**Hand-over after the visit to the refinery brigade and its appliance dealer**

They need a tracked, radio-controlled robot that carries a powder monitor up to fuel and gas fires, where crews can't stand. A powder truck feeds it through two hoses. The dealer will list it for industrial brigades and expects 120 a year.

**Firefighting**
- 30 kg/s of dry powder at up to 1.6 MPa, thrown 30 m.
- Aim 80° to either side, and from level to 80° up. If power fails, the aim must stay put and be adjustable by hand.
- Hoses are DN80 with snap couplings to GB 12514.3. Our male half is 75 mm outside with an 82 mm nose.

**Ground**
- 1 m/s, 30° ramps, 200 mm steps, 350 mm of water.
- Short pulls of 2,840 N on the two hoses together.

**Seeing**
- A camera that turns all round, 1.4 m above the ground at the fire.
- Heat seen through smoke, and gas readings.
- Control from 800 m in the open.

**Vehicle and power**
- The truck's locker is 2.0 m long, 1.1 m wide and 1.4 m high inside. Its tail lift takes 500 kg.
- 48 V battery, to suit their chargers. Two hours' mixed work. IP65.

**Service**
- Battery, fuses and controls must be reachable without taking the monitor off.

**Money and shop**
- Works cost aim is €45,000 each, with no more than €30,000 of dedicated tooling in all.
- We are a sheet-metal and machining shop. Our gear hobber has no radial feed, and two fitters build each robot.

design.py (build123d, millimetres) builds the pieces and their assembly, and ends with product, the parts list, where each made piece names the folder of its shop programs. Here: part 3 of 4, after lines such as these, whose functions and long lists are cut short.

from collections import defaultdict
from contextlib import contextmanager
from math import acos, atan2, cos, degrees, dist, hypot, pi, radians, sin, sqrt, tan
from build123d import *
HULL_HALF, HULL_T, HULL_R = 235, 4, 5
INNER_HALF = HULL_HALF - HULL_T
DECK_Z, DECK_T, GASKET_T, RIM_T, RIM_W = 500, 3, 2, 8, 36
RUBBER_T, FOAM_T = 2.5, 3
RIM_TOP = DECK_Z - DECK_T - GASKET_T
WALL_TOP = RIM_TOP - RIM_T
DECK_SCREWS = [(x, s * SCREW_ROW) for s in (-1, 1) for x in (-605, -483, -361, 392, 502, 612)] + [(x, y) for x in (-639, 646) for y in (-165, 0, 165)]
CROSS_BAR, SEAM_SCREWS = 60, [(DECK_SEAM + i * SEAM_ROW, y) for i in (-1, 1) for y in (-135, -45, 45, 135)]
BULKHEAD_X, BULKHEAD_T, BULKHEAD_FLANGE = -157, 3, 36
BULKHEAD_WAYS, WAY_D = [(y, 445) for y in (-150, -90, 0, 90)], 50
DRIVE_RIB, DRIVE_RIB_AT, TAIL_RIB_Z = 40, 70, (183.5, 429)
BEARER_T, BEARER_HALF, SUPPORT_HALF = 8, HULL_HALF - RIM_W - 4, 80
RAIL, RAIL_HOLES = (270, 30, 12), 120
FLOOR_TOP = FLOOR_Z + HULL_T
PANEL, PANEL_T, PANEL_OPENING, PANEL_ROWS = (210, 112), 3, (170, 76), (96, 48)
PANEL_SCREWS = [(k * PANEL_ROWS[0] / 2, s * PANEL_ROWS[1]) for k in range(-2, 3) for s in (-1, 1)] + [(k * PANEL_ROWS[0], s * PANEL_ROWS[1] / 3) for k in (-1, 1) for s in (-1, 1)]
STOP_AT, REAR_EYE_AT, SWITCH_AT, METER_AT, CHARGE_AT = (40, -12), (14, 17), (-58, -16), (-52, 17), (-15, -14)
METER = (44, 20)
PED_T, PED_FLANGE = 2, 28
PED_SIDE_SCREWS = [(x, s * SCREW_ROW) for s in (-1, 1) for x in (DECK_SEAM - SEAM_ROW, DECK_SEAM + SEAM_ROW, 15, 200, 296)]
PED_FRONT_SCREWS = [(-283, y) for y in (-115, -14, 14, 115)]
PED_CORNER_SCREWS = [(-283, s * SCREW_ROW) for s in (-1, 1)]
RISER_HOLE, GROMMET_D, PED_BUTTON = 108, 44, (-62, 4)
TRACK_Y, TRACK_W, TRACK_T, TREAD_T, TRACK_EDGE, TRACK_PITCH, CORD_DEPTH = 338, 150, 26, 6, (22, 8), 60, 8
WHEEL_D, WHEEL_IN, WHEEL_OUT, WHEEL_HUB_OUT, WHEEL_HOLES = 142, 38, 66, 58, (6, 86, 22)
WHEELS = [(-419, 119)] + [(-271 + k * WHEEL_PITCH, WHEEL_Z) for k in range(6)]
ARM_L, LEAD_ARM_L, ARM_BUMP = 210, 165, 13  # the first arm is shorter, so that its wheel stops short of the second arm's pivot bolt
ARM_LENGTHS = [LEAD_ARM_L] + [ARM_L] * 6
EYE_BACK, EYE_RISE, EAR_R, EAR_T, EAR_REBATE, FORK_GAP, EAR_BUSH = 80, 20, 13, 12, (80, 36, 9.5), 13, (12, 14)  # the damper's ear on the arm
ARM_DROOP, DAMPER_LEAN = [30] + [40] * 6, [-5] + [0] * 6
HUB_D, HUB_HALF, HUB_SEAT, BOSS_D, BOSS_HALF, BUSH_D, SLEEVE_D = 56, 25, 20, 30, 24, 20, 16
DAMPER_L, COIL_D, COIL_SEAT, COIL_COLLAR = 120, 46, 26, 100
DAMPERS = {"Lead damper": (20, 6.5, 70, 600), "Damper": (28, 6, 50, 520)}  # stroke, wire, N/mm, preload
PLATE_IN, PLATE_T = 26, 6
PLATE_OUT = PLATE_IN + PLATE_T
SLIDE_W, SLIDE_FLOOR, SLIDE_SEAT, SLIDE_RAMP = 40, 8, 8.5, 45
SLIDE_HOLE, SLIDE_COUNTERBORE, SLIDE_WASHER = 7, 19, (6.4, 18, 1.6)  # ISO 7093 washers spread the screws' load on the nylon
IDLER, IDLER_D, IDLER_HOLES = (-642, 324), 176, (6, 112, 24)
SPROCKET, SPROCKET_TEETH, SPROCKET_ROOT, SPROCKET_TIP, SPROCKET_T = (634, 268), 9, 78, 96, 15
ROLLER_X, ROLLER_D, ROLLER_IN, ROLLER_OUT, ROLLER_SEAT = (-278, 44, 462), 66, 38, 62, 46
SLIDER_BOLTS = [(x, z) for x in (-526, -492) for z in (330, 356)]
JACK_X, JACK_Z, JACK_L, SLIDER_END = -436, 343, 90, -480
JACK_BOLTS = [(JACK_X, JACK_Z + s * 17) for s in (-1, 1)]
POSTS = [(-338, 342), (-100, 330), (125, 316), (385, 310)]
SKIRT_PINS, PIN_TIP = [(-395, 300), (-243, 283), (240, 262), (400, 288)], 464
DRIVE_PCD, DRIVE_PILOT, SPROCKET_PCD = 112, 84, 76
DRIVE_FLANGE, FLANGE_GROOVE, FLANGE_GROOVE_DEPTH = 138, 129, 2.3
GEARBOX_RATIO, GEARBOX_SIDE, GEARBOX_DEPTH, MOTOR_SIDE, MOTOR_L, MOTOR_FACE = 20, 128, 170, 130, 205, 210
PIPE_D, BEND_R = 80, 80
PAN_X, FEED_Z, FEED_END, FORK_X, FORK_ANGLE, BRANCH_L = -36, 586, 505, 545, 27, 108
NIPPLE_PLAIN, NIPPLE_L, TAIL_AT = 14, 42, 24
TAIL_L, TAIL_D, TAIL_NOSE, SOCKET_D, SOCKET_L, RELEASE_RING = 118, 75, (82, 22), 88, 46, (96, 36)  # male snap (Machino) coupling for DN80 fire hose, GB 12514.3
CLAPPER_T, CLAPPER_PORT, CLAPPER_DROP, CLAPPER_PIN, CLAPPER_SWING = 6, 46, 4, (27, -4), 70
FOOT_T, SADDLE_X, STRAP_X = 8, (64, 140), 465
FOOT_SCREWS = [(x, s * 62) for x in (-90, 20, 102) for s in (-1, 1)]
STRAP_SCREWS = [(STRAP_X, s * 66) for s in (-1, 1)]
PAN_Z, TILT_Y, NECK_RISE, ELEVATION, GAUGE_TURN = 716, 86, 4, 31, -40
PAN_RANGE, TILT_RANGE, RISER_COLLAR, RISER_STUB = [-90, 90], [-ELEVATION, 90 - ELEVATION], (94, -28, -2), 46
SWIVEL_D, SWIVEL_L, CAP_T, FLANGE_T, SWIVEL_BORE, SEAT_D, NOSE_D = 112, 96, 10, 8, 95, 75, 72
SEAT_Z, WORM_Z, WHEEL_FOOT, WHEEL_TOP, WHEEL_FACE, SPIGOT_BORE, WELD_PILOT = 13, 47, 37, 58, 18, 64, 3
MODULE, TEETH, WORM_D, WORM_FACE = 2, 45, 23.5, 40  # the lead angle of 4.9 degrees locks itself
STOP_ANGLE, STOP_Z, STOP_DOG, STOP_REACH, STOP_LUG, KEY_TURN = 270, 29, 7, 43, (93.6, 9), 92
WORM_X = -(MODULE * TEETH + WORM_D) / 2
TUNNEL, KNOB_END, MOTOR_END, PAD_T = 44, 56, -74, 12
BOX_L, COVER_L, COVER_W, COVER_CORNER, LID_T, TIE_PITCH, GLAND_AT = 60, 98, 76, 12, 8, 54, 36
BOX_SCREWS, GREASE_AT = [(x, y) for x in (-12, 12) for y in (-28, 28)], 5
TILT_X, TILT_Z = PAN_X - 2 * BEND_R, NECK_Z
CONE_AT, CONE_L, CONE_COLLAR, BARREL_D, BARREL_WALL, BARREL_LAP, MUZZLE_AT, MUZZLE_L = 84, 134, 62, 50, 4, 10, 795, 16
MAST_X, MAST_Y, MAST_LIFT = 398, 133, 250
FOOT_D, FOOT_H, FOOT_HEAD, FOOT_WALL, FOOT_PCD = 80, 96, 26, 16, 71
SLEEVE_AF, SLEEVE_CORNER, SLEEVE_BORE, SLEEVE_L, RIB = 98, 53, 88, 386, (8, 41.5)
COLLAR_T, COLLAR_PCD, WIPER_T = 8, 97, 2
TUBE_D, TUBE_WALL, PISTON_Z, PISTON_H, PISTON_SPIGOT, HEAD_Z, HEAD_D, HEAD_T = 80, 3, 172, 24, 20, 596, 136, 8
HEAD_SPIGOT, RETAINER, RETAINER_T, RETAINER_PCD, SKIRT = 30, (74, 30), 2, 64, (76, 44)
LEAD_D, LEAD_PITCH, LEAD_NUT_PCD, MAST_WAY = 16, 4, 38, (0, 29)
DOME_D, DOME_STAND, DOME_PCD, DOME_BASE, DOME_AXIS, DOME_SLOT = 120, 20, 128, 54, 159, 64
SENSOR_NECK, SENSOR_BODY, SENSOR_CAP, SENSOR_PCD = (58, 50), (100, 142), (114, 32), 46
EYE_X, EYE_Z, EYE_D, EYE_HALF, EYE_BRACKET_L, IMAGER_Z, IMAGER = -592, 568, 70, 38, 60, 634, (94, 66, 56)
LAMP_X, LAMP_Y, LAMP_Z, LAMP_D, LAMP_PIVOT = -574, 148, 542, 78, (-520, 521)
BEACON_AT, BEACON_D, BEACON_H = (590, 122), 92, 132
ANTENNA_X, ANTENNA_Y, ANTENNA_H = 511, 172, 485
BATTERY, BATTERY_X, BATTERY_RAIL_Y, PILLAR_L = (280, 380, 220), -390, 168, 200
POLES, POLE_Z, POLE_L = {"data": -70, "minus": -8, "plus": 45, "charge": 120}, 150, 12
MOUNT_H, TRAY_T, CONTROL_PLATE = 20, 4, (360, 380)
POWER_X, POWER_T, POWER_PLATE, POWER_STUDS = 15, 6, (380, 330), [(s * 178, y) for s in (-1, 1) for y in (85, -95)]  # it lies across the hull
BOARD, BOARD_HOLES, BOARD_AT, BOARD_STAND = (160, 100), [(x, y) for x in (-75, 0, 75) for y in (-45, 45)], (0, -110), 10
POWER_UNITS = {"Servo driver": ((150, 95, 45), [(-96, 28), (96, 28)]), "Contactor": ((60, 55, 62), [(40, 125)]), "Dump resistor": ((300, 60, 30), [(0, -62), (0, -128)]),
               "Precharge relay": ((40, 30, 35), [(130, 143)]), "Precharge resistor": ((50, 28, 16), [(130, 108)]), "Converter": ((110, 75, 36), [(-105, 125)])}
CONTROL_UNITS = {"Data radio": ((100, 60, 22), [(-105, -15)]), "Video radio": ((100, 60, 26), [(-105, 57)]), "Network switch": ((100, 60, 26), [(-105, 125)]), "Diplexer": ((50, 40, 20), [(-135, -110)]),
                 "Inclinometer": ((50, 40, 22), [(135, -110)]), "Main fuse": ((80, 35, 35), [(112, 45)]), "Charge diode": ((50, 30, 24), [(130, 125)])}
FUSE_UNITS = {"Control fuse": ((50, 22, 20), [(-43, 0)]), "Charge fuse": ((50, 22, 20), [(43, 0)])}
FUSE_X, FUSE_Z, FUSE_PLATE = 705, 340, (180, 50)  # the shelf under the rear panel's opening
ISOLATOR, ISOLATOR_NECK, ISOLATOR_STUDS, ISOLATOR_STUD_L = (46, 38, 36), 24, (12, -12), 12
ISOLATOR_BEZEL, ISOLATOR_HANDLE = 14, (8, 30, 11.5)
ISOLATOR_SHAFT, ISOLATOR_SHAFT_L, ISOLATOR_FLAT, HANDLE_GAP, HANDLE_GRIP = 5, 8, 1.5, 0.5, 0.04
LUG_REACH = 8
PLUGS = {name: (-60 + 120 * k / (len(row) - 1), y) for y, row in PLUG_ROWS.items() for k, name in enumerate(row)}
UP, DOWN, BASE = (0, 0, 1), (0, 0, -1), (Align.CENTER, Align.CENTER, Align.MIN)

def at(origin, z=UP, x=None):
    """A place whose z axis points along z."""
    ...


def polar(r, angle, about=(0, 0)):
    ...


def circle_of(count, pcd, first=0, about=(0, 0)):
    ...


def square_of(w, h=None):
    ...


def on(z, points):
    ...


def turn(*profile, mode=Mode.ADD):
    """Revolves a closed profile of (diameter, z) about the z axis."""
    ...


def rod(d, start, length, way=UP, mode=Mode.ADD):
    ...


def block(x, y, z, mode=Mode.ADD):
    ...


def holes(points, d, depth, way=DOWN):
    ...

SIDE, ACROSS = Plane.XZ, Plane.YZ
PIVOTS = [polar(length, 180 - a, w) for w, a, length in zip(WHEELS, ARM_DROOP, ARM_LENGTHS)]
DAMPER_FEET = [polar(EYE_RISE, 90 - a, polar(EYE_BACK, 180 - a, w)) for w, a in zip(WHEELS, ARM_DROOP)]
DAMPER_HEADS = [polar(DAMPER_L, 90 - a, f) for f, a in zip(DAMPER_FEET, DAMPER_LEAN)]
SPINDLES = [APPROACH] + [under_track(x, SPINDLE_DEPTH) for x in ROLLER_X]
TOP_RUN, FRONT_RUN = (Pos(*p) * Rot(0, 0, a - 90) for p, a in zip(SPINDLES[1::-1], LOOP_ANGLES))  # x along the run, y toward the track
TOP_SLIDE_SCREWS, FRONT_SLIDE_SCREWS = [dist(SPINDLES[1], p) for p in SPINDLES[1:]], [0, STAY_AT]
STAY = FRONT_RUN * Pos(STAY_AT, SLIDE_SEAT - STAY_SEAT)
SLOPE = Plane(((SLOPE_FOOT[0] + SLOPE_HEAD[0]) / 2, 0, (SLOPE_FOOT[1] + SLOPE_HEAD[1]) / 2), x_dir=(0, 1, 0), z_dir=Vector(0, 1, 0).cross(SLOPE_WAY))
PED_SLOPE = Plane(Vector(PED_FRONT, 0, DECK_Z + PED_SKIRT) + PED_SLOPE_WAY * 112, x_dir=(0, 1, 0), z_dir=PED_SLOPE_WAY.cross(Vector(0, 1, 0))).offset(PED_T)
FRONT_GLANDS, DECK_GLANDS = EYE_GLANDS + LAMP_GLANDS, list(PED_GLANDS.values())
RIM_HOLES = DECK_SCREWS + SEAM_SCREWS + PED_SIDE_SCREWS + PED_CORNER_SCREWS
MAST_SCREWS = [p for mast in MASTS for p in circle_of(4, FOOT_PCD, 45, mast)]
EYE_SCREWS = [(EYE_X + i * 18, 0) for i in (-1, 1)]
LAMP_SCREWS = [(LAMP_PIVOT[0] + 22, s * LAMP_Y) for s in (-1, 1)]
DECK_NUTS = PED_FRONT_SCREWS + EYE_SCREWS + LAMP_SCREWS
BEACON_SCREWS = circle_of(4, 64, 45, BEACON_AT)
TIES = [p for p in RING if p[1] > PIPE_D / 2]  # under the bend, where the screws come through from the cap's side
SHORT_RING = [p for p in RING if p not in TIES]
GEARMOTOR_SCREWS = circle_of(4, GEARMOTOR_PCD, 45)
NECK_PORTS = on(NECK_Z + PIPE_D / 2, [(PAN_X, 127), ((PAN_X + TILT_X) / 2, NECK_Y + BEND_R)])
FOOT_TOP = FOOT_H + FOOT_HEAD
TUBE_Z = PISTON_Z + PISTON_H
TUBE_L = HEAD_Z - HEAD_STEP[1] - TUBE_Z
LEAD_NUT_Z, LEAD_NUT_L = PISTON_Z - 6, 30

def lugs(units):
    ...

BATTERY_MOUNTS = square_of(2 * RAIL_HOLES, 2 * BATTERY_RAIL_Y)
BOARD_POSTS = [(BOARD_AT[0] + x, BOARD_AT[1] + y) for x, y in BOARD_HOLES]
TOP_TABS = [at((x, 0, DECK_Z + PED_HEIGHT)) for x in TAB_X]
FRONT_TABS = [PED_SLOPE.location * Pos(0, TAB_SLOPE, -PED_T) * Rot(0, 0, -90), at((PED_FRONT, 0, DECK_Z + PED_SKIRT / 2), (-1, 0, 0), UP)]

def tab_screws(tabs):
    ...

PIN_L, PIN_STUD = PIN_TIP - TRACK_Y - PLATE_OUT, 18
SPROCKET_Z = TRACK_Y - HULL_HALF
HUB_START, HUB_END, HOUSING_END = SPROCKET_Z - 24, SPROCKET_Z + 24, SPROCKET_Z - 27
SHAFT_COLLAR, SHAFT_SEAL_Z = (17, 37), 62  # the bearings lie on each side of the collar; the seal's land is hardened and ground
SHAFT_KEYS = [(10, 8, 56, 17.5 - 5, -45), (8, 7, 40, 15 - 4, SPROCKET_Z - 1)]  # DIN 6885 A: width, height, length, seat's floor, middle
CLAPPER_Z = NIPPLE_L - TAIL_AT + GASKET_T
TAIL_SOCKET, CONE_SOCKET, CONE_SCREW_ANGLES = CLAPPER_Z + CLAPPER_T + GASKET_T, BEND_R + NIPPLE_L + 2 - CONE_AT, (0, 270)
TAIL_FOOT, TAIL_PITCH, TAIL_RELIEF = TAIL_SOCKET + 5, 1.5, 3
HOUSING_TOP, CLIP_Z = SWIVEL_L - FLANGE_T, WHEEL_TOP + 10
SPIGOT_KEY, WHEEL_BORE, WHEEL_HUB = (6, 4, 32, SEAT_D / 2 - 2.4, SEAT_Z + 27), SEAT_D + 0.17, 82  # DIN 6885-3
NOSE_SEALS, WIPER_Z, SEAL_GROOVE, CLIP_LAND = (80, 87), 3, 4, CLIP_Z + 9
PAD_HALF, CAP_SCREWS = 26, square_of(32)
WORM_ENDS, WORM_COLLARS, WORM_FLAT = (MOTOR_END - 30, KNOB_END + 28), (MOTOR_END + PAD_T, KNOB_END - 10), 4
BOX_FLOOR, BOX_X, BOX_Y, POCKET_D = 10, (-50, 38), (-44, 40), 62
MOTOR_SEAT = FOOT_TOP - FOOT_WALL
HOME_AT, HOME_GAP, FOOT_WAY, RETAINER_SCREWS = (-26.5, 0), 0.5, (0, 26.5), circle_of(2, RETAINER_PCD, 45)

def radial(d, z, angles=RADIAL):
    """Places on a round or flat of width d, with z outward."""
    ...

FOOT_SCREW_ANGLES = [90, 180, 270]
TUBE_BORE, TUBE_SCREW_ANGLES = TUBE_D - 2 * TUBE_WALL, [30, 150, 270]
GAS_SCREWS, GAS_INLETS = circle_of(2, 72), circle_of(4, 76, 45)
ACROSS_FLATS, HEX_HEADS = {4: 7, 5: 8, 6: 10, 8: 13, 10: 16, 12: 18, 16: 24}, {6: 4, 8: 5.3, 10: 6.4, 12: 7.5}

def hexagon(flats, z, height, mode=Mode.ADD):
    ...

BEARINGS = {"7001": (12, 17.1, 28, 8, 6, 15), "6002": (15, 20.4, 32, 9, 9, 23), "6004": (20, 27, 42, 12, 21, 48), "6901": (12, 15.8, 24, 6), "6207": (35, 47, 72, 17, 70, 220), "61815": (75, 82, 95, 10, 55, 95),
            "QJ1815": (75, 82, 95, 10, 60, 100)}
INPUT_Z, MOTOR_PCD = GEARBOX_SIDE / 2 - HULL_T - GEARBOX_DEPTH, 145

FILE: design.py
def make_lamp():
    with BuildPart() as part:  # z along the beam, from the pivot
        drop, face = LAMP_Z - LAMP_PIVOT[1], LAMP_PIVOT[0] - LAMP_X
        turn((0, 14), (52, 14), (LAMP_D - 6, 26), (LAMP_D, 40), (LAMP_D, face - 2), (LAMP_D - 4, face), (LAMP_D - 14, face), (LAMP_D - 14, face - 5), (0, face - 5))
        add([Rot(0, 0, a) * Solid.make_box(20, 4, 28, Plane((30, -2, 12))) for a in range(0, 360, 20) if abs(a - 180) > 30], mode=Mode.SUBTRACT)
        block((-drop - 8, -drop + 8), (-14, 14), (0, 30))
        rod(16, (-drop, -14, 0), 28, (0, 1, 0))
        holes([(-drop, -14, 0)], 6.6, 28, (0, 1, 0))
    return part.part


def make_lamp_lens():
    with BuildPart() as part:
        rod(LAMP_D - 14, (0, 0, 0), 3)
        add([Solid.make_cone(7, 10, 1.5, Plane((x, y, 1.5))) for x, y in circle_of(6, 42)], mode=Mode.SUBTRACT)
    return part.part


BEACON_FOOT = 30


def make_beacon_base():
    with BuildPart() as part:
        turn((0, 0), (BEACON_D - 4, 0), (BEACON_D - 4, BEACON_FOOT), (0, BEACON_FOOT))
        holes(on(BEACON_FOOT, circle_of(48, BEACON_D - 4)), 3, BEACON_FOOT - 4)  # ribbed grip
        holes([(x - BEACON_AT[0], y - BEACON_AT[1], 0) for x, y in BEACON_SCREWS], 5, 15, UP)
    return part.part


def make_beacon_lens():
    with BuildPart() as part:
        h = BEACON_H - BEACON_FOOT
        turn((BEACON_D - 10, 0), (BEACON_D + 2, 0), (BEACON_D + 2, 12), (BEACON_D, 14), (BEACON_D - 2, h - 6), (BEACON_D - 12, h), (0, h), (0, h - 4), (BEACON_D - 14, h - 4))
    return part.part


def make_beacon_core():
    with BuildPart() as part:
        h = BEACON_H - BEACON_FOOT - 22
        turn((BEACON_D - 26, 0), (BEACON_D - 20, 0), (BEACON_D - 24, h), (0, h), (0, h - 3), (BEACON_D - 30, h - 3))
    return part.part


def make_antenna_socket():
    with BuildPart() as part:
        turn((0, -16), (16, -16), (16, 22), (8, 22), (8, 14), (0, 14))
        hexagon(20, 0, 6)
    return part.part


def make_socket_cap():
    with BuildPart() as part:
        turn((16, 0), (19, 0), (19, 14), (8, 16), (8, 30), (0, 30), (0, 12), (16, 12))
    return part.part


def make_antenna():
    with BuildPart() as part:
        turn((16, 0), (21, 0), (21, 42), (12, 48), (12, 90), (5, 98), (4, ANTENNA_H - 52), (9, ANTENNA_H - 50), (9, ANTENNA_H - 16), (5, ANTENNA_H - 12), (0, ANTENNA_H - 12), (0, 12), (16, 12))
    return part.part


def panel_device(*front, depth=30):
    """A device for a 22 hole: its front on z = 0, its M22x1 barrel behind."""
    with BuildPart() as part:
        turn((0, -depth), (20, -depth), (20, -14), (22, -14), (22, 0), *front)
    return part.part


def make_stop_button():
    return panel_device((42, 0), (42, 8), (30, 12), (30, 20), (0, 20), depth=45)


def make_stop_mushroom():
    with BuildPart() as part:
        turn((0, 0), (22, 0), (22, 8), (40, 10), (40, 17), (32, 22), (0, 24))
    return part.part


def flatted_shaft(d):
    Circle(d / 2)
    with Locations((0, ISOLATOR_FLAT)):
        Rectangle(d, d, align=(Align.CENTER, Align.MIN), mode=Mode.SUBTRACT)


def make_isolator():  # it goes into the panel from behind
    with BuildPart() as part:
        with BuildSketch(Plane.XY.offset(-ISOLATOR_NECK)):
            RectangleRounded(*ISOLATOR[:2], 6)
        extrude(amount=-ISOLATOR[2])
        turn((0, -ISOLATOR_NECK), (30, -ISOLATOR_NECK), (30, -PANEL_T), (22, -PANEL_T), (22, ISOLATOR_BEZEL), (0, ISOLATOR_BEZEL))
        with BuildSketch(Plane.XY.offset(ISOLATOR_BEZEL)):
            flatted_shaft(ISOLATOR_SHAFT)
        extrude(amount=ISOLATOR_SHAFT_L)
        for x in ISOLATOR_STUDS:
            rod(10, (x, 0, -ISOLATOR_NECK - ISOLATOR[2]), ISOLATOR_STUD_L, DOWN)
    return part.part


def make_isolator_nut():
    with BuildPart() as part:
        turn((22, 0), (36, 0), (36, 8), (30, ISOLATOR_BEZEL), (22, ISOLATOR_BEZEL))
    return part.part


def make_isolator_handle():
    with BuildPart() as part:
        Box(*ISOLATOR_HANDLE, align=(Align.CENTER, Align.CENTER, Align.MIN))
        with BuildSketch():
            flatted_shaft(ISOLATOR_SHAFT - HANDLE_GRIP)
        extrude(amount=ISOLATOR_SHAFT_L - HANDLE_GAP, mode=Mode.SUBTRACT)
    return part.part


def make_charge_socket():
    return panel_device((29, 0), (29, 12), (26, 15), (0, 15))


def make_rear_camera():
    return panel_device((29, 0), (29, 7), (25, 10), (18, 10), (15, 7), (0, 7))


def make_push_button():
    return panel_device((29, 0), (29, 4), (25, 7), (19, 7), (19, 9), (0, 9))


def make_battery_meter():
    with BuildPart() as part:
        add(panel_device((0, 0), depth=20))
        block((-METER[0] / 2 - 3, METER[0] / 2 + 3), (-METER[1] / 2 - 3, METER[1] / 2 + 3), (0, 5))
        block((-17, 17), (-7, 7), (4, 5), Mode.SUBTRACT)
    return part.part


def make_home_switch():
    with BuildPart() as part:
        rod(6, (0, 0, -FOOT_WALL), PISTON_Z - HEX_HEADS[6] - HOME_GAP - MOTOR_SEAT)
    return part.part


def make_battery():
    with BuildPart() as part:
        Box(*BATTERY, align=BASE)
        with Locations([(x + (5 if x > 0 else -5), y + (5 if y > 0 else -5), 4) for x, y in BATTERY_MOUNTS]):
            Box(42, 42, BATTERY[2], align=BASE, mode=Mode.SUBTRACT)
        holes(on(4, BATTERY_MOUNTS), 9, 4)
        for y in POLES.values():
            rod(18, (BATTERY[0] / 2, y, POLE_Z), POLE_L, (1, 0, 0))
    return part.part


def make_weld_stud():
    with BuildPart() as part:
        rod(7.5, (0, 0, 0), 1)
        rod(6, (0, 0, 0), 16)
    return part.part


def make_tray_unit(name):
    length, width, high = {**POWER_UNITS, **CONTROL_UNITS, **FUSE_UNITS}[name][0]
    with BuildPart() as part:
        Box(length, width, high, align=BASE)
        Box(length + 4 * LUG_REACH, min(width, 30), 3, align=BASE)
        holes([(s * (length / 2 + LUG_REACH), 0, 3) for s in (-1, 1)], 4.5, 3)
        if width > 70:
            add([Solid.make_box(length / 2, 5, 8, Plane((0, y - 2.5, high - 8))) for y in range(-30, 31, 10)], mode=Mode.SUBTRACT)
    return part.part


# ================================================================ where everything goes, in the order of assembly
PLACES, BODIES, STANDARD = defaultdict(list), defaultdict(list), {}
JOINS, JOINTS, STOPS, LOOPS, COUPLES, SPRINGS, DRIVES, ORDER = [], [], [], [], [], [], [], []
STEPS, HERE = [ORDER], Location()
BODIES["hull"] = []


def spot(frame, point=(0, 0, 0)):
    return [round(v, 4) for v in (frame * Location(point)).position]


def aim(frame, way=UP):
    return [round(a - b, 6) for a, b in zip((frame * Location(way)).position, frame.position)]


def place(name, places, body="hull"):
    names = []
    for where in places if isinstance(places, list) else [places]:
        PLACES[name].append(where)
        names.append(f"{name}-{len(PLACES[name])}")
    BODIES[body] += names
    return names


def step(names, way=UP, travel=80, **words):
    STEPS[-1].append({"put": names, **(words if {"path", "in_place"} & set(words) else {"from": list(way), "travel": travel, **words})})


def put(name, places, body="hull", way=None, travel=80, **words):
    """Places copies and fits them, each from its own +z unless a way is given."""
    places = places if isinstance(places, list) else [places]
    names, ways = place(name, places, body), defaultdict(list)
    for copy, where in zip(names, places):
        ways[tuple(way or aim(where))].append(copy)
    for way, copies in ways.items():
        step(copies, way, travel, **words)
    return names if len(names) > 1 else names[0]


@contextmanager
def aside(name, way=UP, travel=400, **words):
    """A group that is built on the bench, then fitted."""
    STEPS.append([])
    yield
    ORDER.append({"group": name, "steps": STEPS.pop()})
    step(["@" + name], way, travel, **words)


def join(kind, first, *others):
    JOINS.extend([first, other, kind] for other in others)


def screws(standard, d, length, places, body="hull", **words):
    # Screws without a lock nut are set in thread locker, which also seals those that pass the hull, the deck or a mast; it has no join
    name = f"{standard} M{d}x{length}"
    STANDARD[name] = (standard, d, length)
    return put(name, places, body, travel=length + 5, **words)


def spread(frame, points, z=0.0, flip=False):
    return [frame * Location((x, y, z), (180 * flip, 0, 0)) for x, y in points]


def bearing(size, where, shaft, seat, inner_body, outer_body, way=None, travel=90):
    # Pressed rings sit on k5 and in N7; most such seats are drawn at their nominal size
    inner, outer = place(f"Bearing {size} inner", where, inner_body) + place(f"Bearing {size} outer", where, outer_body)
    step([inner, outer], way or aim(where), travel)
    JOINS.extend([ring, other, "press"] for ring, other in ((inner, shaft), (outer, seat)) if other)
    return inner, outer


def hinge(name, parent, frame, travel=None, body=None, way=UP, **words):
    JOINTS.append({"name": name, "type": "hinge", "on": parent, "moves": body or name, "at": spot(frame), "axis": aim(frame, way), **({"range": travel} if travel else {}), **words})


def side_view(y):
    return at((0, y, 0), (0, -1, 0))


def outward(point, y, side):
    return at((point[0], y, point[1]), (0, side, 0))


FLIP, SQUEEZED, SIDES = Rot(180, 0, 0), Pos(0, 0, (GASKET_T - RUBBER_T) / 2), {"left": -1, "right": 1}

def build_hull():
    belly = put("Hull belly", HERE)
    wall = put("Bulkhead", Pos(BULKHEAD_X, 0, 0), travel=400)
    rails = put("Rail", [Pos(BATTERY_X, s * BATTERY_RAIL_Y, FLOOR_TOP) for s in (-1, 1)], travel=400)
    join("weld", belly, wall, *rails, *put("Weld stud", spread(POWER_TRAY, POWER_STUDS), travel=400), put("Fuse shelf", FUSE_SHELF, way=(-1, 0, 0), travel=120))
    rib = lambda x, z, s: at((x - s * HULL_T / 2, s * INNER_HALF, z), (s, 0, 0), UP)
    sides = []
    for s in (-1, 1):
        sides.append(put("Hull side", side_view(s * (HULL_HALF - HULL_T / 2) + HULL_T / 2), way=(0, s, 0)))
        posts = put("Frame post", [outward(p, s * HULL_HALF, s) for p in POSTS])
        ribs = put("Post rib", [rib(x, FLOOR_TOP, s) for x, _ in POSTS], way=UP, travel=360)
        ribs.append(put("Drive rib", rib(SPROCKET[0] - DRIVE_RIB_AT, FLOOR_TOP, s), way=UP, travel=360))
        ribs.append(put("Tail rib", rib(SPROCKET[0] + DRIVE_RIB_AT, TAIL_RIB_Z[0], s), path=[[0, -s * 45, 0], [-100, 0, 0], [0, 0, 320]]))
        join("weld", sides[-1], belly, wall, *posts, *ribs)
    join("weld", put("Hull rim", Pos(0, 0, WALL_TOP)), belly, *sides)
    join("snap", wall, *put("Bulkhead grommet", [at((BULKHEAD_X, y, z), (-1, 0, 0)) for y, z in BULKHEAD_WAYS], travel=15))


def build_drive(name, s):
    frame, wheel, rotor = outward(SPROCKET, s * HULL_HALF, s), f"{name} sprocket", f"{name} rotor"
    motor = frame * at((-MOTOR_FACE, 0, INPUT_Z), (1, 0, 0), (0, -s, 0))
    with aside(f"{name} gear motor", path=[[0, -s * 45, 0], [-73, 0, 0], [0, 0, 350]]):
        case, output, pinion = place("Gearbox case", frame) + place("Gearbox output", frame, wheel) + place("Gearbox input", motor, rotor)
        step([case, output, pinion])
        stator, armature = place("Motor stator", motor) + place("Motor rotor", motor, rotor)
        step([stator, armature], (-1, 0, 0))
        screws("ISO4762", 8, 25, spread(motor, circle_of(4, MOTOR_PCD, 45), -12, True))
    with aside(f"{name} final drive", (0, s, 0), 200):
        housing = put("Bearing housing", frame)
        join("press", housing, put("Shaft seal", frame * Pos(0, 0, SHAFT_SEAL_Z), way=(0, -s, 0), travel=90))
        with aside(f"{name} sprocket shaft", (0, -s, 0), 160):
            shaft = put("Sprocket shaft", frame, wheel)
            bearing("6207", frame * Pos(0, 0, SHAFT_COLLAR[1]), shaft, housing, wheel, "hull", travel=100)
            bearing("6207", frame * Pos(0, 0, SHAFT_COLLAR[0]) * FLIP, shaft, housing, wheel, "hull", travel=110)
        for (width, high, length, floor, middle) in SHAFT_KEYS:
            put(f"Key {width}x{high}x{length}", frame * Pos(floor, 0, middle), wheel, (1, 0, 0))
        put("Flange seal", frame * Pos(0, 0, FLANGE_GROOVE_DEPTH / 2), way=(0, -s, 0), travel=100)
    put("Bonded seal", spread(frame, circle_of(6, DRIVE_PCD), 13), travel=20)
    screws("ISO4762", 8, 30, spread(frame, circle_of(6, DRIVE_PCD), 14))
    with aside(wheel, (0, s, 0), 100):
        put("Sprocket hub", frame, wheel)
        sprocket = put("Sprocket", frame * Pos(0, 0, SPROCKET_Z - SPROCKET_T / 2), wheel, (0, -s, 0))
        screws("ISO4762", 8, 30, spread(frame, circle_of(6, SPROCKET_PCD, 30), SPROCKET_Z - SPROCKET_T / 2, True), wheel)
    put("Sprocket washer", frame * Pos(0, 0, HUB_END), wheel)
    screws("ISO10642", 10, 25, frame * Pos(0, 0, HUB_END + 7), wheel)
    hinge(f"{name} track", "hull", outward(SPROCKET, s * TRACK_Y, -1), body=wheel)
    hinge(rotor, "hull", motor)
    COUPLES.append({"follows": rotor, "drive": f"{name} track", "ratio": GEARBOX_RATIO, "between": [pinion, output], "unit": True})
    DRIVES.append({"joint": f"{name} track", "by": [stator, armature], "rated": 90, "peak": 270, "speed": 800, "brake": True})
    return sprocket


def build_station(name, s, k):
    """One swing arm with its wheel axle and damper."""
    arm, wheel, case, plunger = (f"{name} {what} {k + 1}" for what in ("arm", "wheel", "damper", "damper rod"))
    frame = side_view(s * TRACK_Y) * Pos(*PIVOTS[k]) * Rot(0, 0, -ARM_DROOP[k])
    hub, damper = frame * Pos(ARM_LENGTHS[k], 0, 0), "Damper" if k else "Lead damper"
    eye, stroke = hub * Pos(-EYE_BACK, EYE_RISE), DAMPERS[damper][0]
    strut = Pos(DAMPER_FEET[k][0], s * TRACK_Y, DAMPER_FEET[k][1]) * Rot(0, DAMPER_LEAN[k], 0)
    with aside(arm, (0, -s, 0), 160):
        casting = put("Swing arm" if k else "Lead arm", frame, arm)
        join("press", casting, *put("Pivot bush", [frame * f * Pos(0, 0, BOSS_HALF) for f in (HERE, FLIP)], arm, travel=30))
        put("Pivot sleeve", frame)
        join("press", casting, put("Ear bush", eye * Pos(0, 0, -EAR_T / 2), arm, travel=30))
        put("Ear sleeve", eye * Pos(0, 0, -FORK_GAP / 2), plunger, travel=30)
        axle = f"Wheel axle-{len(PLACES['Wheel axle']) + 1}"
        inboard = HUB_SEAT - BEARINGS["6004"][3]
        bearing("6004", hub * Pos(0, 0, -HUB_SEAT), axle, casting, wheel, arm, travel=55)
        put("Bearing spacer", hub * Pos(0, 0, -inboard), wheel, travel=45)
        bearing("6004", hub * Pos(0, 0, inboard), axle, casting, wheel, arm, travel=40)
        join("snap", put("Circlip 42", hub * Pos(0, 0, HUB_SEAT), arm, travel=20), casting)
        put("Wheel axle", hub, wheel, travel=120)
        body, piston, coil = place(f"{damper} body", strut, case) + place(f"{damper} rod", strut, plunger) + place(f"{damper} spring", strut * Pos(0, 0, COIL_SEAT), case)
        step([body, piston, coil], aim(strut), 80)
        screws("ISO4762", 8, 35, eye * Pos(0, 0, 12), plunger)
        put("Lock nut M8", eye * FLIP * Pos(0, 0, 12), plunger, travel=20)
        put("Pivot sleeve", side_view(s * TRACK_Y) * Pos(*DAMPER_HEADS[k]))
    hinge(arm, "hull", frame, [0, ARM_BUMP])
    hinge(wheel, arm, hub)
    hinge(case, "hull", strut * Pos(0, 0, DAMPER_L), [-12, 12], way=(0, -1, 0))
    JOINTS.append({"name": plunger, "type": "slide", "on": case, "moves": plunger, "at": spot(strut, (0, 0, 58)), "axis": aim(strut), "range": [0, stroke]})
    STOPS.extend({"joint": plunger, "at": end, "between": [piston, body]} for end in (0, stroke))
    LOOPS.append({"between": [plunger, arm], "at": spot(strut), "axis": [0, 1, 0]})
    SPRINGS.append({"copy": coil, "from": [plunger, spot(strut, (0, 0, COIL_SEAT))], "to": [case, spot(strut, (0, 0, COIL_COLLAR))]})


def build_side(name, s):
    """The frame is stacked on its outer plate, whose bolts stand as guide pins for arms, dampers, slider and inner plate."""
    y, out, inward = s * TRACK_Y, (0, s, 0), (0, -s, 0)
    frame = side_view(y)
    both = lambda point, z: [outward(point, y + e * z, e) for e in (s, -s)]
    with aside(f"{name} frame", out, 250):
        put("Side plate", side_view(y + s * (PLATE_IN + PLATE_T / 2) + PLATE_T / 2), way=out)
        put("Skirt pin", [both(p, PLATE_OUT)[0] for p in SKIRT_PINS], travel=25)
        put("Lock nut M8", [both(p, PLATE_IN)[0] * FLIP for p in SKIRT_PINS], travel=20)
        through = [p[k] for p in (PIVOTS, DAMPER_HEADS) for k in STATIONS] + JACK_BOLTS
        screws("ISO4762", 10, 80, [both(p, PLATE_OUT)[0] for p in through])
        put("Washer M10", [both(p, PLATE_OUT)[0] for p in SLIDER_BOLTS], travel=20)
        screws("ISO4762", 10, 90, [both(p, PLATE_OUT + 2)[0] for p in SLIDER_BOLTS])
        put("Spindle", [frame * FRONT_RUN] + [frame * TOP_RUN * Pos(x, 0) for x in TOP_SLIDE_SCREWS], way=inward, travel=130)
        put("Slide stay", frame * STAY, way=inward)
        put("Frame spacer", spread(frame, POSTS), way=inward)
        for k in STATIONS:
            build_station(name, s, k)
        with aside(f"{name} slider", inward, 160):
            put("Idler slider", frame)
            put("Idler axle", frame * Pos(*IDLER), travel=120)
        with aside(f"{name} jack", inward, 100):
            put("Jack block", frame * Pos(JACK_X, JACK_Z))
            put("Nut M12", at((JACK_X + 12.5, y, JACK_Z), (1, 0, 0)))
            screws("ISO4017", 12, JACK_L, at((SLIDER_END + JACK_L, y, JACK_Z), (1, 0, 0)))
        put("Side plate", side_view(y - s * (PLATE_IN + PLATE_T / 2) + PLATE_T / 2), way=inward)
        for piece, run, stations in (("Top slide", TOP_RUN, TOP_SLIDE_SCREWS), ("Front slide", FRONT_RUN, FRONT_SLIDE_SCREWS)):
            seat = frame * run * at((0, SLIDE_SEAT, 0), (0, 1, 0))
            put(piece, seat, travel=40)
            put("Large washer M6", spread(seat, [(x, 0) for x in stations], SLIDE_FLOOR), travel=25)
            screws("ISO4762", 6, 20, spread(seat, [(x, 0) for x in stations], SLIDE_FLOOR + SLIDE_WASHER[2]))
        put("Washer M10", [both(p, PLATE_OUT)[1] for p in SLIDER_BOLTS], travel=30)
        put("Lock nut M10", [both(p, PLATE_OUT)[1] for p in through] + [both(p, PLATE_OUT + 2)[1] for p in SLIDER_BOLTS], travel=30)
        for k in STATIONS:
            wheel = f"{name} wheel {k + 1}"
            ON_TRACK[name].append((wheel, put("Road wheel", both(WHEELS[k], 0), wheel)[0]))
            put("Washer M16", both(WHEELS[k], WHEEL_HUB_OUT), wheel, travel=30)
            put("Lock nut M16", both(WHEELS[k], WHEEL_HUB_OUT + 3), wheel, travel=30)
        for k, point in enumerate(SPINDLES):
            put("Roller spacer", both(point, PLATE_OUT), travel=50)
            for where, row in zip(both(point, 0), ("outer", "inner")):
                body = f"{name} {row} roller {k + 1}"
                with aside(body, aim(where), 50):
                    roller = put("Top roller" if k else "Approach wheel", where, body)
                    bearing("6002", where * Pos(0, 0, ROLLER_SEAT), None, roller, "hull", body, travel=20)
                    join("snap", put("Circlip 32", where * Pos(0, 0, ROLLER_SEAT + 9), body, travel=20), roller)
                hinge(body, "hull", where * Pos(0, 0, ROLLER_SEAT + 4.5), way=(0, 0, -aim(where)[1]))
                ON_TRACK[name].append((body, roller))
            put("Washer M12", both(point, ROLLER_SEAT + 9), travel=25)
            put("Lock nut M12", both(point, ROLLER_SEAT + 11.5), travel=25)
        put("Idler spacer", both(IDLER, PLATE_IN), travel=50)
        for where, row in zip(both(IDLER, 0), ("outer", "inner")):
            body = f"{name} {row} idler"
            with aside(body, aim(where), 50):
                idler = put("Idler", where, body)
                for z in (0, 12):
                    bearing("6004", where * Pos(0, 0, WHEEL_IN + z), None, idler, "hull", body, travel=40)
                join("snap", put("Circlip 42", where * Pos(0, 0, WHEEL_IN + 24), body, travel=20), idler)
            hinge(body, "hull", where * Pos(0, 0, WHEEL_IN + 12), way=(0, 0, -aim(where)[1]))
            ON_TRACK[name].append((body, idler))
        put("Idler washer", both(IDLER, WHEEL_IN + 24), travel=20)
        screws("ISO10642", 8, 20, both(IDLER, WHEEL_IN + 30))
    put("Heavy washer M12", [both(p, PLATE_OUT)[0] for p in POSTS], travel=20)  # it bridges the hole for the spacer's pilot
    screws("ISO4762", 12, 90, [both(p, PLATE_OUT + 6)[0] for p in POSTS])
    screws("ISO4762", 6, 12, [both(p, PLATE_OUT + PIN_L)[0] for p in SKIRT_PINS])
    return put("Track", frame, in_place="wound")  # the endless track is hooked over sprocket and wheels, levered over the idler, let right back, and tensioned


def fit_units(units, tray):
    for name, (size, spots) in units.items():
        put(name, spread(tray, spots))
        screws("ISO4762", 4, 8, spread(tray, lugs(units)[name], 3))


PACK = Pos(BATTERY_X, 0, FLOOR_TOP + RAIL[2])
POWER_TRAY = Pos(POWER_X, 0, FLOOR_TOP) * Rot(0, 0, 90)
CONTROL_TRAY = PACK * Pos(0, 0, 4 + PILLAR_L + MOUNT_H)
FUSE_SHELF = Pos(FUSE_X, 0, FUSE_Z) * Rot(0, 0, 90)
PANEL_FACE = SLOPE.location * Pos(0, 0, GASKET_T + PANEL_T)


def build_electrics():
    with aside("power tray", path=[[0, 0, 20], [33, 0, 0], [0, 0, 360]]):
        put("Power tray", POWER_TRAY)
        fit_units(POWER_UNITS, POWER_TRAY * Pos(0, 0, POWER_T))
    put("Washer M6", spread(POWER_TRAY, POWER_STUDS, POWER_T), travel=20)
    put("Lock nut M6", spread(POWER_TRAY, POWER_STUDS, POWER_T + 1.6), travel=20)
    put("Battery", PACK, travel=400)
    put("Battery pillar", spread(PACK, BATTERY_MOUNTS, 4), travel=350)
    put("Rubber mount", spread(CONTROL_TRAY, BATTERY_MOUNTS, -MOUNT_H), travel=40)
    with aside("control tray"):
        tray = put("Control tray", CONTROL_TRAY)
        join("press", tray, *put("Board standoff", spread(CONTROL_TRAY, BOARD_POSTS), way=DOWN, travel=20))
        fit_units(CONTROL_UNITS, CONTROL_TRAY * Pos(0, 0, TRAY_T))
        put("Controller board", CONTROL_TRAY * Pos(*BOARD_AT, BOARD_STAND))
        screws("ISO4762", 3, 6, spread(CONTROL_TRAY, BOARD_POSTS, BOARD_STAND + 1.6))
    screws("ISO4762", 8, 12, spread(CONTROL_TRAY, BATTERY_MOUNTS, TRAY_T))
    fit_units(FUSE_UNITS, FUSE_SHELF * Pos(0, 0, HULL_T))
    put("Panel gasket", SLOPE.location * SQUEEZED)
    with aside("rear panel", aim(PANEL_FACE), 100):
        put("Rear panel", PANEL_FACE * Pos(0, 0, -PANEL_T))
        step(place("Stop button", PANEL_FACE * Pos(*STOP_AT)) + place("Stop mushroom", PANEL_FACE * Pos(*STOP_AT, 20)), aim(PANEL_FACE))
        for name, point in (("Rear camera", REAR_EYE_AT), ("Charge socket", CHARGE_AT), ("Battery meter", METER_AT)):
            put(name, PANEL_FACE * Pos(*point))
        put("Panel nut", spread(PANEL_FACE, [STOP_AT, REAR_EYE_AT, CHARGE_AT, METER_AT], -PANEL_T, True))
        isolator = put("Isolator", PANEL_FACE * Pos(*SWITCH_AT), way=aim(PANEL_FACE, DOWN))
        put("Isolator nut", PANEL_FACE * Pos(*SWITCH_AT), travel=30)
        join("press", isolator, put("Isolator handle", PANEL_FACE * Pos(*SWITCH_AT, ISOLATOR_BEZEL + HANDLE_GAP), travel=20))
    screws("ISO7380", 4, 10, spread(PANEL_FACE, PANEL_SCREWS))


def gearmotor(kind, where, case_body, output_body, way):
    parts = place(f"{kind} gearmotor", where, case_body) + place(f"{kind} gearmotor output", where, output_body)
    step(parts, way, 150)
    return parts


def build_mast(name, s):
    frame, lift, screw = Pos(MAST_X, s * MAST_Y, DECK_Z), f"{name} mast", f"{name} mast screw"
    with aside(lift, UP, 80):
        foot = put("Mast foot", frame)
        motor = gearmotor("Lift", frame * Pos(0, 0, MOTOR_SEAT), "hull", screw, DOWN)
        screws("ISO4762", 4, 20, spread(frame, GEARMOTOR_SCREWS, FOOT_TOP - 4.5))
        put("Home switch", frame * Pos(*HOME_AT, FOOT_TOP))
        with aside(screw):
            spindle, nut = place("Lead screw", frame, screw) + place("Lead nut", frame * Pos(0, 0, LEAD_NUT_Z), lift)
            step([spindle, nut])
            put("Bearing retainer", frame * Pos(0, 0, FOOT_TOP), way=DOWN, travel=45)
            bearing("6901", frame * Pos(0, 0, FOOT_TOP - 6), spindle, foot, screw, "hull", DOWN, 45)
            join("snap", put("Circlip 12", frame * Pos(0, 0, FOOT_TOP - 7), screw, DOWN, 40), spindle)
        screws("ISO4762", 4, 10, spread(frame, RETAINER_SCREWS, FOOT_TOP + RETAINER_T))
        with aside(f"{name} piston", UP, 340):
            put("Mast piston", frame * Pos(0, 0, PISTON_Z), lift)
            screws("ISO4017", 6, 12, spread(frame, [HOME_AT], PISTON_Z, True), lift)  # its head is the home switch's target
        screws("ISO4762", 4, 50, spread(frame, circle_of(4, LEAD_NUT_PCD, 45), TUBE_Z + PISTON_SPIGOT), lift)
        put("Mast tube", frame * Pos(0, 0, TUBE_Z), lift, travel=280)
        screws("ISO10642", 4, 12, [frame * p for p in radial(TUBE_D, TUBE_Z + 10, TUBE_SCREW_ANGLES)], lift)
        put("Mast sleeve", frame * Pos(0, 0, FOOT_H), travel=520)
        screws("ISO7380", 5, 12, [frame * p for p in radial(SLEEVE_AF, FOOT_TOP - 9, FOOT_SCREW_ANGLES)])
        top = FOOT_H + SLEEVE_L
        put("Mast wiper", frame * Pos(0, 0, top), travel=130)
        put("Mast collar", frame * Pos(0, 0, top + WIPER_T), travel=130)
        screws("ISO4762", 4, 20, spread(frame, circle_of(4, COLLAR_PCD, 45), top + WIPER_T + COLLAR_T))
        head = frame * Pos(0, 0, HEAD_Z + HEAD_T)
        with aside(f"{name} mast head"):
            (build_dome if s < 0 else build_sensor)(head, lift)
        screws("ISO10642", 4, 12, [frame * p for p in radial(TUBE_D, TUBE_Z + TUBE_L - 10, TUBE_SCREW_ANGLES)], lift)
    JOINTS.append({"name": lift, "type": "slide", "on": "hull", "moves": lift, "at": spot(frame, (0, 0, top)), "axis": UP, "range": [0, MAST_LIFT]})
    hinge(screw, "hull", frame * Pos(0, 0, FOOT_TOP - 3))
    STOPS.extend({"joint": lift, "at": end, "between": [nut, spindle]} for end in (0, MAST_LIFT))
    COUPLES.append({"follows": screw, "drive": lift, "ratio": -360 / LEAD_PITCH, "between": [spindle, nut], "unit": True})
    DRIVES.append({"joint": lift, "by": motor, "rated": 400, "peak": 750, "speed": 20, "brake": False})


def build_dome(head, lift):
    ring, base = circle_of(4, DOME_PCD, 45), head * Pos(0, 0, DOME_STAND)
    put("Dome plate", head * Pos(0, 0, -HEAD_T), lift)
    put("Cable gland", head * Pos(0, 0, -HEAD_T - HEAD_SPIGOT) * FLIP, lift, travel=20)
    put("Hex spacer", spread(head, ring), lift)
    turned = base * Rot(0, 0, -90)
    parts = place("Dome base", base, lift) + place("Dome yoke", turned, "camera pan") + place("Dome ball", turned * Pos(0, 0, DOME_AXIS), "camera tilt")
    step(parts)
    screws("ISO4762", 4, 10, spread(base, ring, 3), lift)
    hinge("camera pan", lift, turned * Pos(0, 0, 40))
    hinge("camera tilt", "camera pan", turned * Pos(0, 0, DOME_AXIS), [-20, 95], way=(0, -1, 0))
    DRIVES.extend([{"joint": "camera pan", "by": parts[:2], "rated": 1, "peak": 2, "speed": 60}, {"joint": "camera tilt", "by": parts[1:], "rated": 0.6, "peak": 1.2, "speed": 40}])


def build_sensor(head, lift):
    neck, floor = SENSOR_NECK[1], head * Pos(0, 0, SENSOR_NECK[1] + 10)
    put("Sensor plate", head * Pos(0, 0, -HEAD_T), lift)
    with aside("sensor head"):
        join("weld", put("Sensor neck", head, lift), put("Sensor tube", head * Pos(0, 0, neck + 6), lift))
        put("Gas module", floor, lift, travel=160)
        screws("ISO4762", 4, 16, spread(head, GAS_SCREWS, neck, True), lift)
        cap = head * Pos(0, 0, neck + 6 + SENSOR_BODY[1] + 8 - SENSOR_CAP[1])
        put("Sensor cap", cap, lift)
        screws("ISO7380", 4, 12, [cap * p for p in radial(SENSOR_CAP[0], SENSOR_CAP[1] - 20, TUBE_SCREW_ANGLES)], lift)
    screws("ISO4762", 5, 50, spread(head, circle_of(3, SENSOR_PCD, 90), -HEAD_T - HEAD_SPIGOT, True), lift)


def build_deck():
    """The rear deck carries masts and monitor. The front deck lifts off by hand, with cameras and lamps, once the pedestal's halves are off."""
    put("Deck gasket", Pos(0, 0, RIM_TOP + (GASKET_T - FOAM_T) / 2))
    put("Deck stop", spread(HERE, RIM_HOLES, RIM_TOP), travel=20)
    top, under = Pos(0, 0, DECK_Z), DECK_Z - DECK_T
    with aside("deck", UP, 100):
        deck = put("Deck", HERE)
        join("weld", deck, *(put(name, Pos(0, 0, under - BEARER_T), way=DOWN) for name in ("Monitor support", "Mast bearer")))
        for name, s in SIDES.items():
            build_mast(name, s)
        screws("ISO4762", 5, 20, spread(HERE, MAST_SCREWS, under - BEARER_T, True))
        step(place("Beacon base", top * Pos(*BEACON_AT)) + [copy for name in ("Beacon core", "Beacon lens") for copy in place(name, top * Pos(*BEACON_AT, BEACON_FOOT))])
        screws("ISO4762", 5, 16, spread(HERE, BEACON_SCREWS, under, True))
        put("Cable gland", spread(top, DECK_GLANDS))
        put("Gland nut", spread(HERE, DECK_GLANDS, under, True))
        sockets = [(ANTENNA_X, s * ANTENNA_Y) for s in (-1, 1)]
        put("Antenna socket", spread(top, sockets))
        put("Socket nut", spread(HERE, sockets, under, True))
        put("Antenna", top * Pos(*sockets[0], 12))
        put("Socket cap", top * Pos(*sockets[1], 12))
    with aside("front deck", UP, 100):
        hatch = put("Front deck", HERE)
        join("press", hatch, *put("Clinch nut", spread(HERE, DECK_NUTS, under, True), travel=20))
        put("Cable gland", spread(top, FRONT_GLANDS))
        put("Gland nut", spread(HERE, FRONT_GLANDS, under, True))
    screws("ISO7380", 6, 12, spread(top, DECK_SCREWS + SEAM_SCREWS))
    put("Camera bracket", top * Pos(EYE_X, 0))
    screws("ISO7380", 6, 10, spread(top, EYE_SCREWS, 2))
    put("Front camera", at((EYE_X, 0, EYE_Z), (-1, 0, 0), UP), way=UP)
    with aside("imager", UP, 100):
        put("Imager bracket", Pos(EYE_X, 0, IMAGER_Z) * FLIP)
        imager, end = Pos(EYE_X - 6, 0, IMAGER_Z), Pos(IMAGER[0] / 2 - 10, 0, 0)
        step(place("Thermal imager", imager) + place("Imager front", imager * Rot(0, 0, 180) * end) + place("Imager back", imager * end))
        screws("ISO7380", 4, 8, spread(HERE, EYE_SCREWS, IMAGER_Z - 2, True))
    screws("ISO4017", 6, 12, [outward((EYE_X, EYE_Z), s * (EYE_HALF + 4), s) for s in (-1, 1)])
    put("Lamp bracket", [top * Pos(LAMP_PIVOT[0], s * LAMP_Y) for s in (-1, 1)])
    screws("ISO7380", 6, 10, spread(top, LAMP_SCREWS, 2))
    for s in (-1, 1):
        lamp = at((LAMP_PIVOT[0], s * LAMP_Y, LAMP_Z), (-1, 0, 0), UP)
        step(place("Lamp", lamp) + place("Lamp lens", lamp * Pos(0, 0, LAMP_PIVOT[0] - LAMP_X - 5)))
        screws("ISO4762", 6, 40, outward(LAMP_PIVOT, s * (LAMP_Y + 16), s))
        put("Lock nut M6", outward(LAMP_PIVOT, s * (LAMP_Y - 16), -s), travel=15)


PAN, KEYED = Pos(PAN_X, 0, PAN_Z), Rot(0, 0, KEY_TURN)
TILT = at((TILT_X, TILT_Y, TILT_Z), (0, 1, 0), UP)
BARREL = Pos(TILT_X, 0, TILT_Z) * Rot(0, ELEVATION - 90, 0)
BRANCHES = [at((FORK_X, 0, FEED_Z), (*polar(1, s * FORK_ANGLE), 0)) for s in (-1, 1)]
WORM_AXIS = at((WORM_X, 0, WORM_Z), (0, 1, 0), (1, 0, 0))
DRIVE_FACE = at((WORM_X, MOTOR_END, WORM_Z), (0, -1, 0), (1, 0, 0))


def build_feed():
    with aside("feed pipe", UP, 250):
        foot = put("Monitor foot", Pos(0, 0, DECK_Z))
        props = put("Saddle", [ACROSS.location * Pos(0, 0, x) for x in SADDLE_X], way=UP) + [put("Gusset", side_view(FOOT_T / 2), way=UP)]
        feed = put("Feed pipe", HERE, travel=150)
        fork = put("Y-piece", Pos(FORK_X, 0, FEED_Z), way=(1, 0, 0))
        riser = put("Riser", PAN * KEYED)
        join("weld", foot, *props)
        join("weld", feed, *props, fork, riser, put("Pipe strap", HERE, travel=150))
        join("weld", fork, *put("Nipple", [b * Pos(0, 0, BRANCH_L) for b in BRANCHES]))
    screws("ISO4762", 8, 20, spread(HERE, FOOT_SCREWS, DECK_Z + FOOT_T))
    screws("ISO7380", 6, 16, spread(HERE, STRAP_SCREWS, DECK_Z + 4))
    for name, branch in zip(SIDES, BRANCHES):
        build_inlet(name, branch * Pos(0, 0, BRANCH_L + TAIL_AT))
    return riser


def build_inlet(name, frame):
    """A snap coupling with a clapper behind it, which shuts when its hose is off or has the lower pressure."""
    seat, clapper, release = frame * Pos(0, 0, CLAPPER_Z), f"{name} clapper", f"{name} release"
    with aside(f"{name} coupling", aim(frame), 50):
        tail = put("Hose tail", frame)
        ring = put("Release ring", frame * Pos(0, 0, SOCKET_L), release, aim(frame, DOWN), 60)
        put("Tail washer", frame * Pos(0, 0, TAIL_FOOT - GASKET_T) * SQUEEZED, way=aim(frame, DOWN), travel=20)
        socket = put("Tail socket", frame, way=aim(frame, DOWN), travel=30)
        join("glue", tail, socket)  # high-strength thread locker, against a twisting hose
        put("Pipe washer", seat * Pos(0, 0, CLAPPER_T) * SQUEEZED, way=aim(frame, DOWN), travel=40)
        parts = place("Clapper seat", seat) + place("Clapper flap", seat, clapper)
        step(parts, aim(frame, DOWN), 40)
        put("Pipe washer", seat * Pos(0, 0, -GASKET_T) * SQUEEZED, way=aim(frame, DOWN), travel=40)
    hinge(clapper, "hull", seat * Pos(0, *CLAPPER_PIN), [0, CLAPPER_SWING], way=(1, 0, 0), holds_by="load")
    STOPS.extend({"joint": clapper, "at": end, "between": parts} for end in (0, CLAPPER_SWING))
    push = TAIL_L - TAIL_NOSE[1] - SOCKET_L - RELEASE_RING[1]
    JOINTS.append({"name": release, "type": "turn-slide", "on": "hull", "moves": release, "at": spot(frame, (0, 0, SOCKET_L + RELEASE_RING[1] / 2)), "axis": aim(frame), "range": {"slide": [0, push]}, "holds_by": "hand"})
    STOPS.extend({"joint": f"{release}.slide", "at": end, "between": [ring, other]} for end, other in ((0, socket), (push, tail)))


def build_pedestal():
    with aside("right pedestal half", (0, 1, 0), 260):
        shell = put("Right pedestal shell", HERE)
        front = put("Right pedestal front", HERE, way=(-1, 0, 0))
        join("weld", shell, front, put("Right pedestal back", HERE, way=(1, 0, 0)), *put("Seam tab", TOP_TABS, way=DOWN, travel=30))
        join("weld", front, *put("Seam tab", FRONT_TABS, way=(1, 0, 0), travel=30))
        join("snap", front, put("Pedestal grommet", PED_SLOPE.location))
    with aside("left pedestal half", (0, -1, 0), 260):
        shell = put("Pedestal shell", HERE)
        join("weld", shell, put("Pedestal front", HERE, way=(-1, 0, 0)), put("Pedestal back", HERE, way=(1, 0, 0)))
        put("Push button", PED_SLOPE.location * Pos(*PED_BUTTON))
        put("Panel nut", spread(PED_SLOPE.location, [PED_BUTTON], -PED_T, True), travel=32)
    screws("ISO7380", 4, 6, tab_screws(TOP_TABS + FRONT_TABS))
    screws("ISO7380", 6, 16, spread(HERE, PED_SIDE_SCREWS + PED_CORNER_SCREWS, DECK_Z + PED_T))
    screws("ISO7380", 6, 10, spread(HERE, PED_FRONT_SCREWS, DECK_Z + PED_T))

def build_swivel(name, frame, spigot, inner, travel):
    """Stacks a swivel on its spigot. The spigot and worm wheel belong to the body named; the housing to the turret."""
    worm_body, axis, drive = f"{name} worm", frame * WORM_AXIS, frame * DRIVE_FACE
    with aside(f"{name} housing", aim(frame), 110):
        housing = put("Swivel housing", frame, "turret")
        with aside(f"{name} cap", aim(frame, DOWN)):
            put("Swivel cap", frame, "turret")
            put("Wiper ring", frame * Pos(0, 0, WIPER_Z + SEAL_GROOVE / 2), "turret")
        screws("ISO4762", 4, 16, spread(frame, SHORT_RING, 0, True), "turret")
    # The four-point bearing takes the 6.5 kN with which the line's pressure parts the swivel; the housing is packed with EP2 grease
    bearing("QJ1815", frame * Pos(0, 0, SEAT_Z), spigot, housing, inner, "turret")
    keyed = frame * KEYED
    put("Key {}x{}x{}".format(*SPIGOT_KEY), keyed * Pos(SPIGOT_KEY[3], 0, SPIGOT_KEY[4]), inner, path=[aim(keyed, (4, 0, 0)), aim(keyed, (0, 0, 75))])
    ring = put(f"{name.capitalize()} stop ring", keyed, inner)
    dog = put("Stop screw", frame * radial(2 * STOP_REACH, STOP_Z, [STOP_ANGLE])[0], "turret", travel=18)
    STOPS.extend({"joint": name, "at": end, "between": [ring, dog]} for end in travel)
    wheel = put("Worm wheel", keyed, inner)
    bearing("61815", frame * Pos(0, 0, WHEEL_TOP), spigot, housing, inner, "turret")
    join("snap", put("Circlip 75", frame * Pos(0, 0, CLIP_Z), inner, travel=35), spigot)
    worm = put("Worm", axis, worm_body, aim(drive), 170, lead=round(pi * MODULE, 4), at=spot(axis))
    # The worm's bearings stand face to face; the shims that take up their end play are left out
    bearing("7001", axis * Pos(0, 0, WORM_COLLARS[1]), worm, None, worm_body, "turret", travel=45)
    bearing("7001", axis * Pos(0, 0, WORM_COLLARS[0]) * FLIP, worm, None, worm_body, "turret", travel=50)
    put("Worm cap", axis * Pos(0, 0, KNOB_END), "turret", travel=35)
    screws("ISO4762", 4, 12, spread(axis, CAP_SCREWS, KNOB_END + 6), "turret")
    knob = axis * Pos(0, 0, WORM_ENDS[1] - 17)
    put("Star knob", knob, worm_body, travel=25)
    screws("ISO4026", 5, 6, knob * at((WORM_FLAT + 6, 0, 6), (1, 0, 0)), worm_body)
    with aside(f"{name} drive", aim(drive), 40):
        box = put("Drive box", drive, "turret")
        motor = gearmotor("Monitor", drive * Pos(0, 0, BOX_FLOOR) * FLIP, "turret", worm_body, aim(drive))
        screws("ISO4762", 4, 12, spread(drive, GEARMOTOR_SCREWS, 4.5, True), "turret")
        put("Cable gland", drive * at((0, BOX_Y[1], GLAND_AT), (0, 1, 0)), "turret")
        screws("ISO4026", 5, 6, drive * at((0, BOX_Y[0] + 0.5, GREASE_AT), (0, -1, 0)), "turret")
        join("glue", box, put("Rating plate", drive * at((BOX_X[0], -2, BOX_L / 2), (-1, 0, 0), UP), "turret"))
    screws("ISO4762", 5, 20, spread(drive, BOX_SCREWS, BOX_FLOOR), "turret")
    put("Motor cover", drive * Pos(0, 0, BOX_L), "turret", travel=90)
    put("Motor lid", drive * Pos(0, 0, BOX_L + COVER_L), "turret")
    screws("ISO4762", 5, 110, spread(drive, square_of(TIE_PITCH), BOX_L + COVER_L + LID_T - 5), "turret")
    hinge(worm_body, "turret", axis)
    COUPLES.append({"follows": worm_body, "drive": name, "ratio": WORM_SENSE[name] * TEETH, "between": [worm, wheel]})
    DRIVES.append({"joint": name, "by": motor, "rated": 100, "peak": 125, "speed": 7.5, "brake": False})


WORM_SENSE = {"pan": -1, "tilt": 1}


def flange_screws(frame):
    screws("ISO4762", 4, 16, spread(frame, SHORT_RING, SWIVEL_L), "turret")
    screws("ISO4762", 4, 100, spread(frame, TIES, 0, True), "turret")


def build_monitor(riser):
    build_swivel("pan", PAN, riser, "hull", PAN_RANGE)
    with aside("gooseneck", UP, 60):
        neck, bend = put("Neck elbow", HERE, "turret"), put("Return bend", HERE, "turret", (0, 1, 0))
        ports = [Pos(p) for p in NECK_PORTS]
        join("weld", neck, bend, put("Swivel flange", PAN, "turret", DOWN), put("Port boss", ports[0], "turret"))
        join("weld", bend, put("Swivel flange", TILT, "turret", (0, -1, 0), 40), put("Port boss", ports[1], "turret"))
        put("Purge plug", ports[0] * Pos(0, 0, 20), "turret")
        put("Pressure gauge", ports[1] * Pos(0, 0, 20) * Rot(0, 0, GAUGE_TURN), "turret")
        for frame in (PAN, TILT):
            for z in NOSE_SEALS[::-1]:
                put("Pressure seal", frame * Pos(0, 0, z + SEAL_GROOVE / 2), "turret", aim(frame, DOWN), 30)
    flange_screws(PAN)
    with aside("tilt swivel", (0, -1, 0), 40):
        elbow = put("Barrel elbow", BARREL, "barrel")
        spigot = put("Spigot", TILT * KEYED, "barrel")
        join("weld", elbow, spigot, put("Nipple", BARREL * Pos(0, 0, BEND_R), "barrel"))
        build_swivel("tilt", TILT, spigot, "barrel", TILT_RANGE)
    flange_screws(TILT)
    put("Pipe washer", BARREL * Pos(0, 0, BEND_R + NIPPLE_L) * SQUEEZED, "barrel")
    with aside("barrel", aim(BARREL), 60):
        cone = put("Barrel cone", BARREL * Pos(0, 0, CONE_AT), "barrel")
        tube = put("Barrel tube", BARREL * Pos(0, 0, CONE_AT + CONE_L - BARREL_LAP), "barrel")
        join("weld", tube, cone, put("Muzzle", BARREL * Pos(0, 0, MUZZLE_AT), "barrel"))
    screws("ISO4026", 6, 6, [BARREL * p for p in radial(PIPE_D + 12, CONE_AT + 7.5, CONE_SCREW_ANGLES)], "barrel")
    hinge("pan", "hull", PAN * Pos(0, 0, WORM_Z), PAN_RANGE, "turret")
    hinge("tilt", "turret", TILT * Pos(0, 0, WORM_Z), TILT_RANGE, "barrel")


ON_TRACK, STATIONS = defaultdict(list), range(len(WHEELS))


def build_robot():
    build_hull()
    for name, s in SIDES.items():
        sprocket, track = build_drive(name, s), build_side(name, s)
        COUPLES.extend({"follows": body, "drive": f"{name} track", "between": [wheel, sprocket], "belt": track} for body, wheel in ON_TRACK[name])
    build_electrics()
    build_deck()
    build_monitor(build_feed())
    build_pedestal()


def copies(name, piece):
    return [where * piece for where in PLACES[name]]


# ================================================================ cables
# Each cable ends at the middle of its socket or terminal; plugs, ties and the service loops under the deck are left out
def cable(d, *corners, body="hull", finish="black rubber"):
    """A cable laid in straight runs from corner to corner, with bends of three and a half diameters."""
    points = [Vector(p) for p in corners]
    ways = [(b - a).normalized() for a, b in zip(points, points[1:])]
    through = [(points[0], ways[0])]
    for p, a, b in zip(points[1:], ways, ways[1:]):
        back = 3.5 * d * tan(radians(a.get_angle(b)) / 2)
        if back > 0.01:
            through += [(p - a * back, a), (p + b * back, b)]
    through.append((points[-1], ways[-1]))
    return {"d": d, "finish": finish, "through": [[body, [round(v, 2) for v in p], [round(v, 4) for v in w]] for p, w in through]}


def hanging(run, *points):
    """Goes on from a laid cable in a free curve through (body, point, direction)."""
    return {**run, "through": run["through"] + [[body, [round(v, 2) for v in p], list(w)] for body, p, w in points]}


BOARD_TOP, SHELF, LEDGE = CONTROL_TRAY.position.Z + BOARD_STAND + 1.6, FLOOR_TOP + POWER_T, CONTROL_TRAY.position.Z + TRAY_T
LANE_Z = BULKHEAD_WAYS[0][1]


def plug(name, z):
    """From a plug of the controller board straight up to z."""
    x, y, _ = spot(CONTROL_TRAY * Pos(*BOARD_AT), (*PLUGS[name], 0))
    return [(x, y, BOARD_TOP), (x, y, z)]


def unit_top(name, dx, dy, z):
    """From the top of a unit on the control tray straight up to z."""
    (_, _, high), [(x, y)] = CONTROL_UNITS[name]
    x, y, top = spot(CONTROL_TRAY, (x + dx, y + dy, TRAY_T + high))
    return [(x, y, top), (x, y, z)]


def lane(y, dz, end):
    """Rearward through a hole of the bulkhead."""
    return [(BULKHEAD_X - 45, y, LANE_Z + dz), (end, y, LANE_Z + dz)]


def panel_back(point, depth, lead=30):
    return [spot(PANEL_FACE, (*point, -depth - lead)), spot(PANEL_FACE, (*point, -depth))]
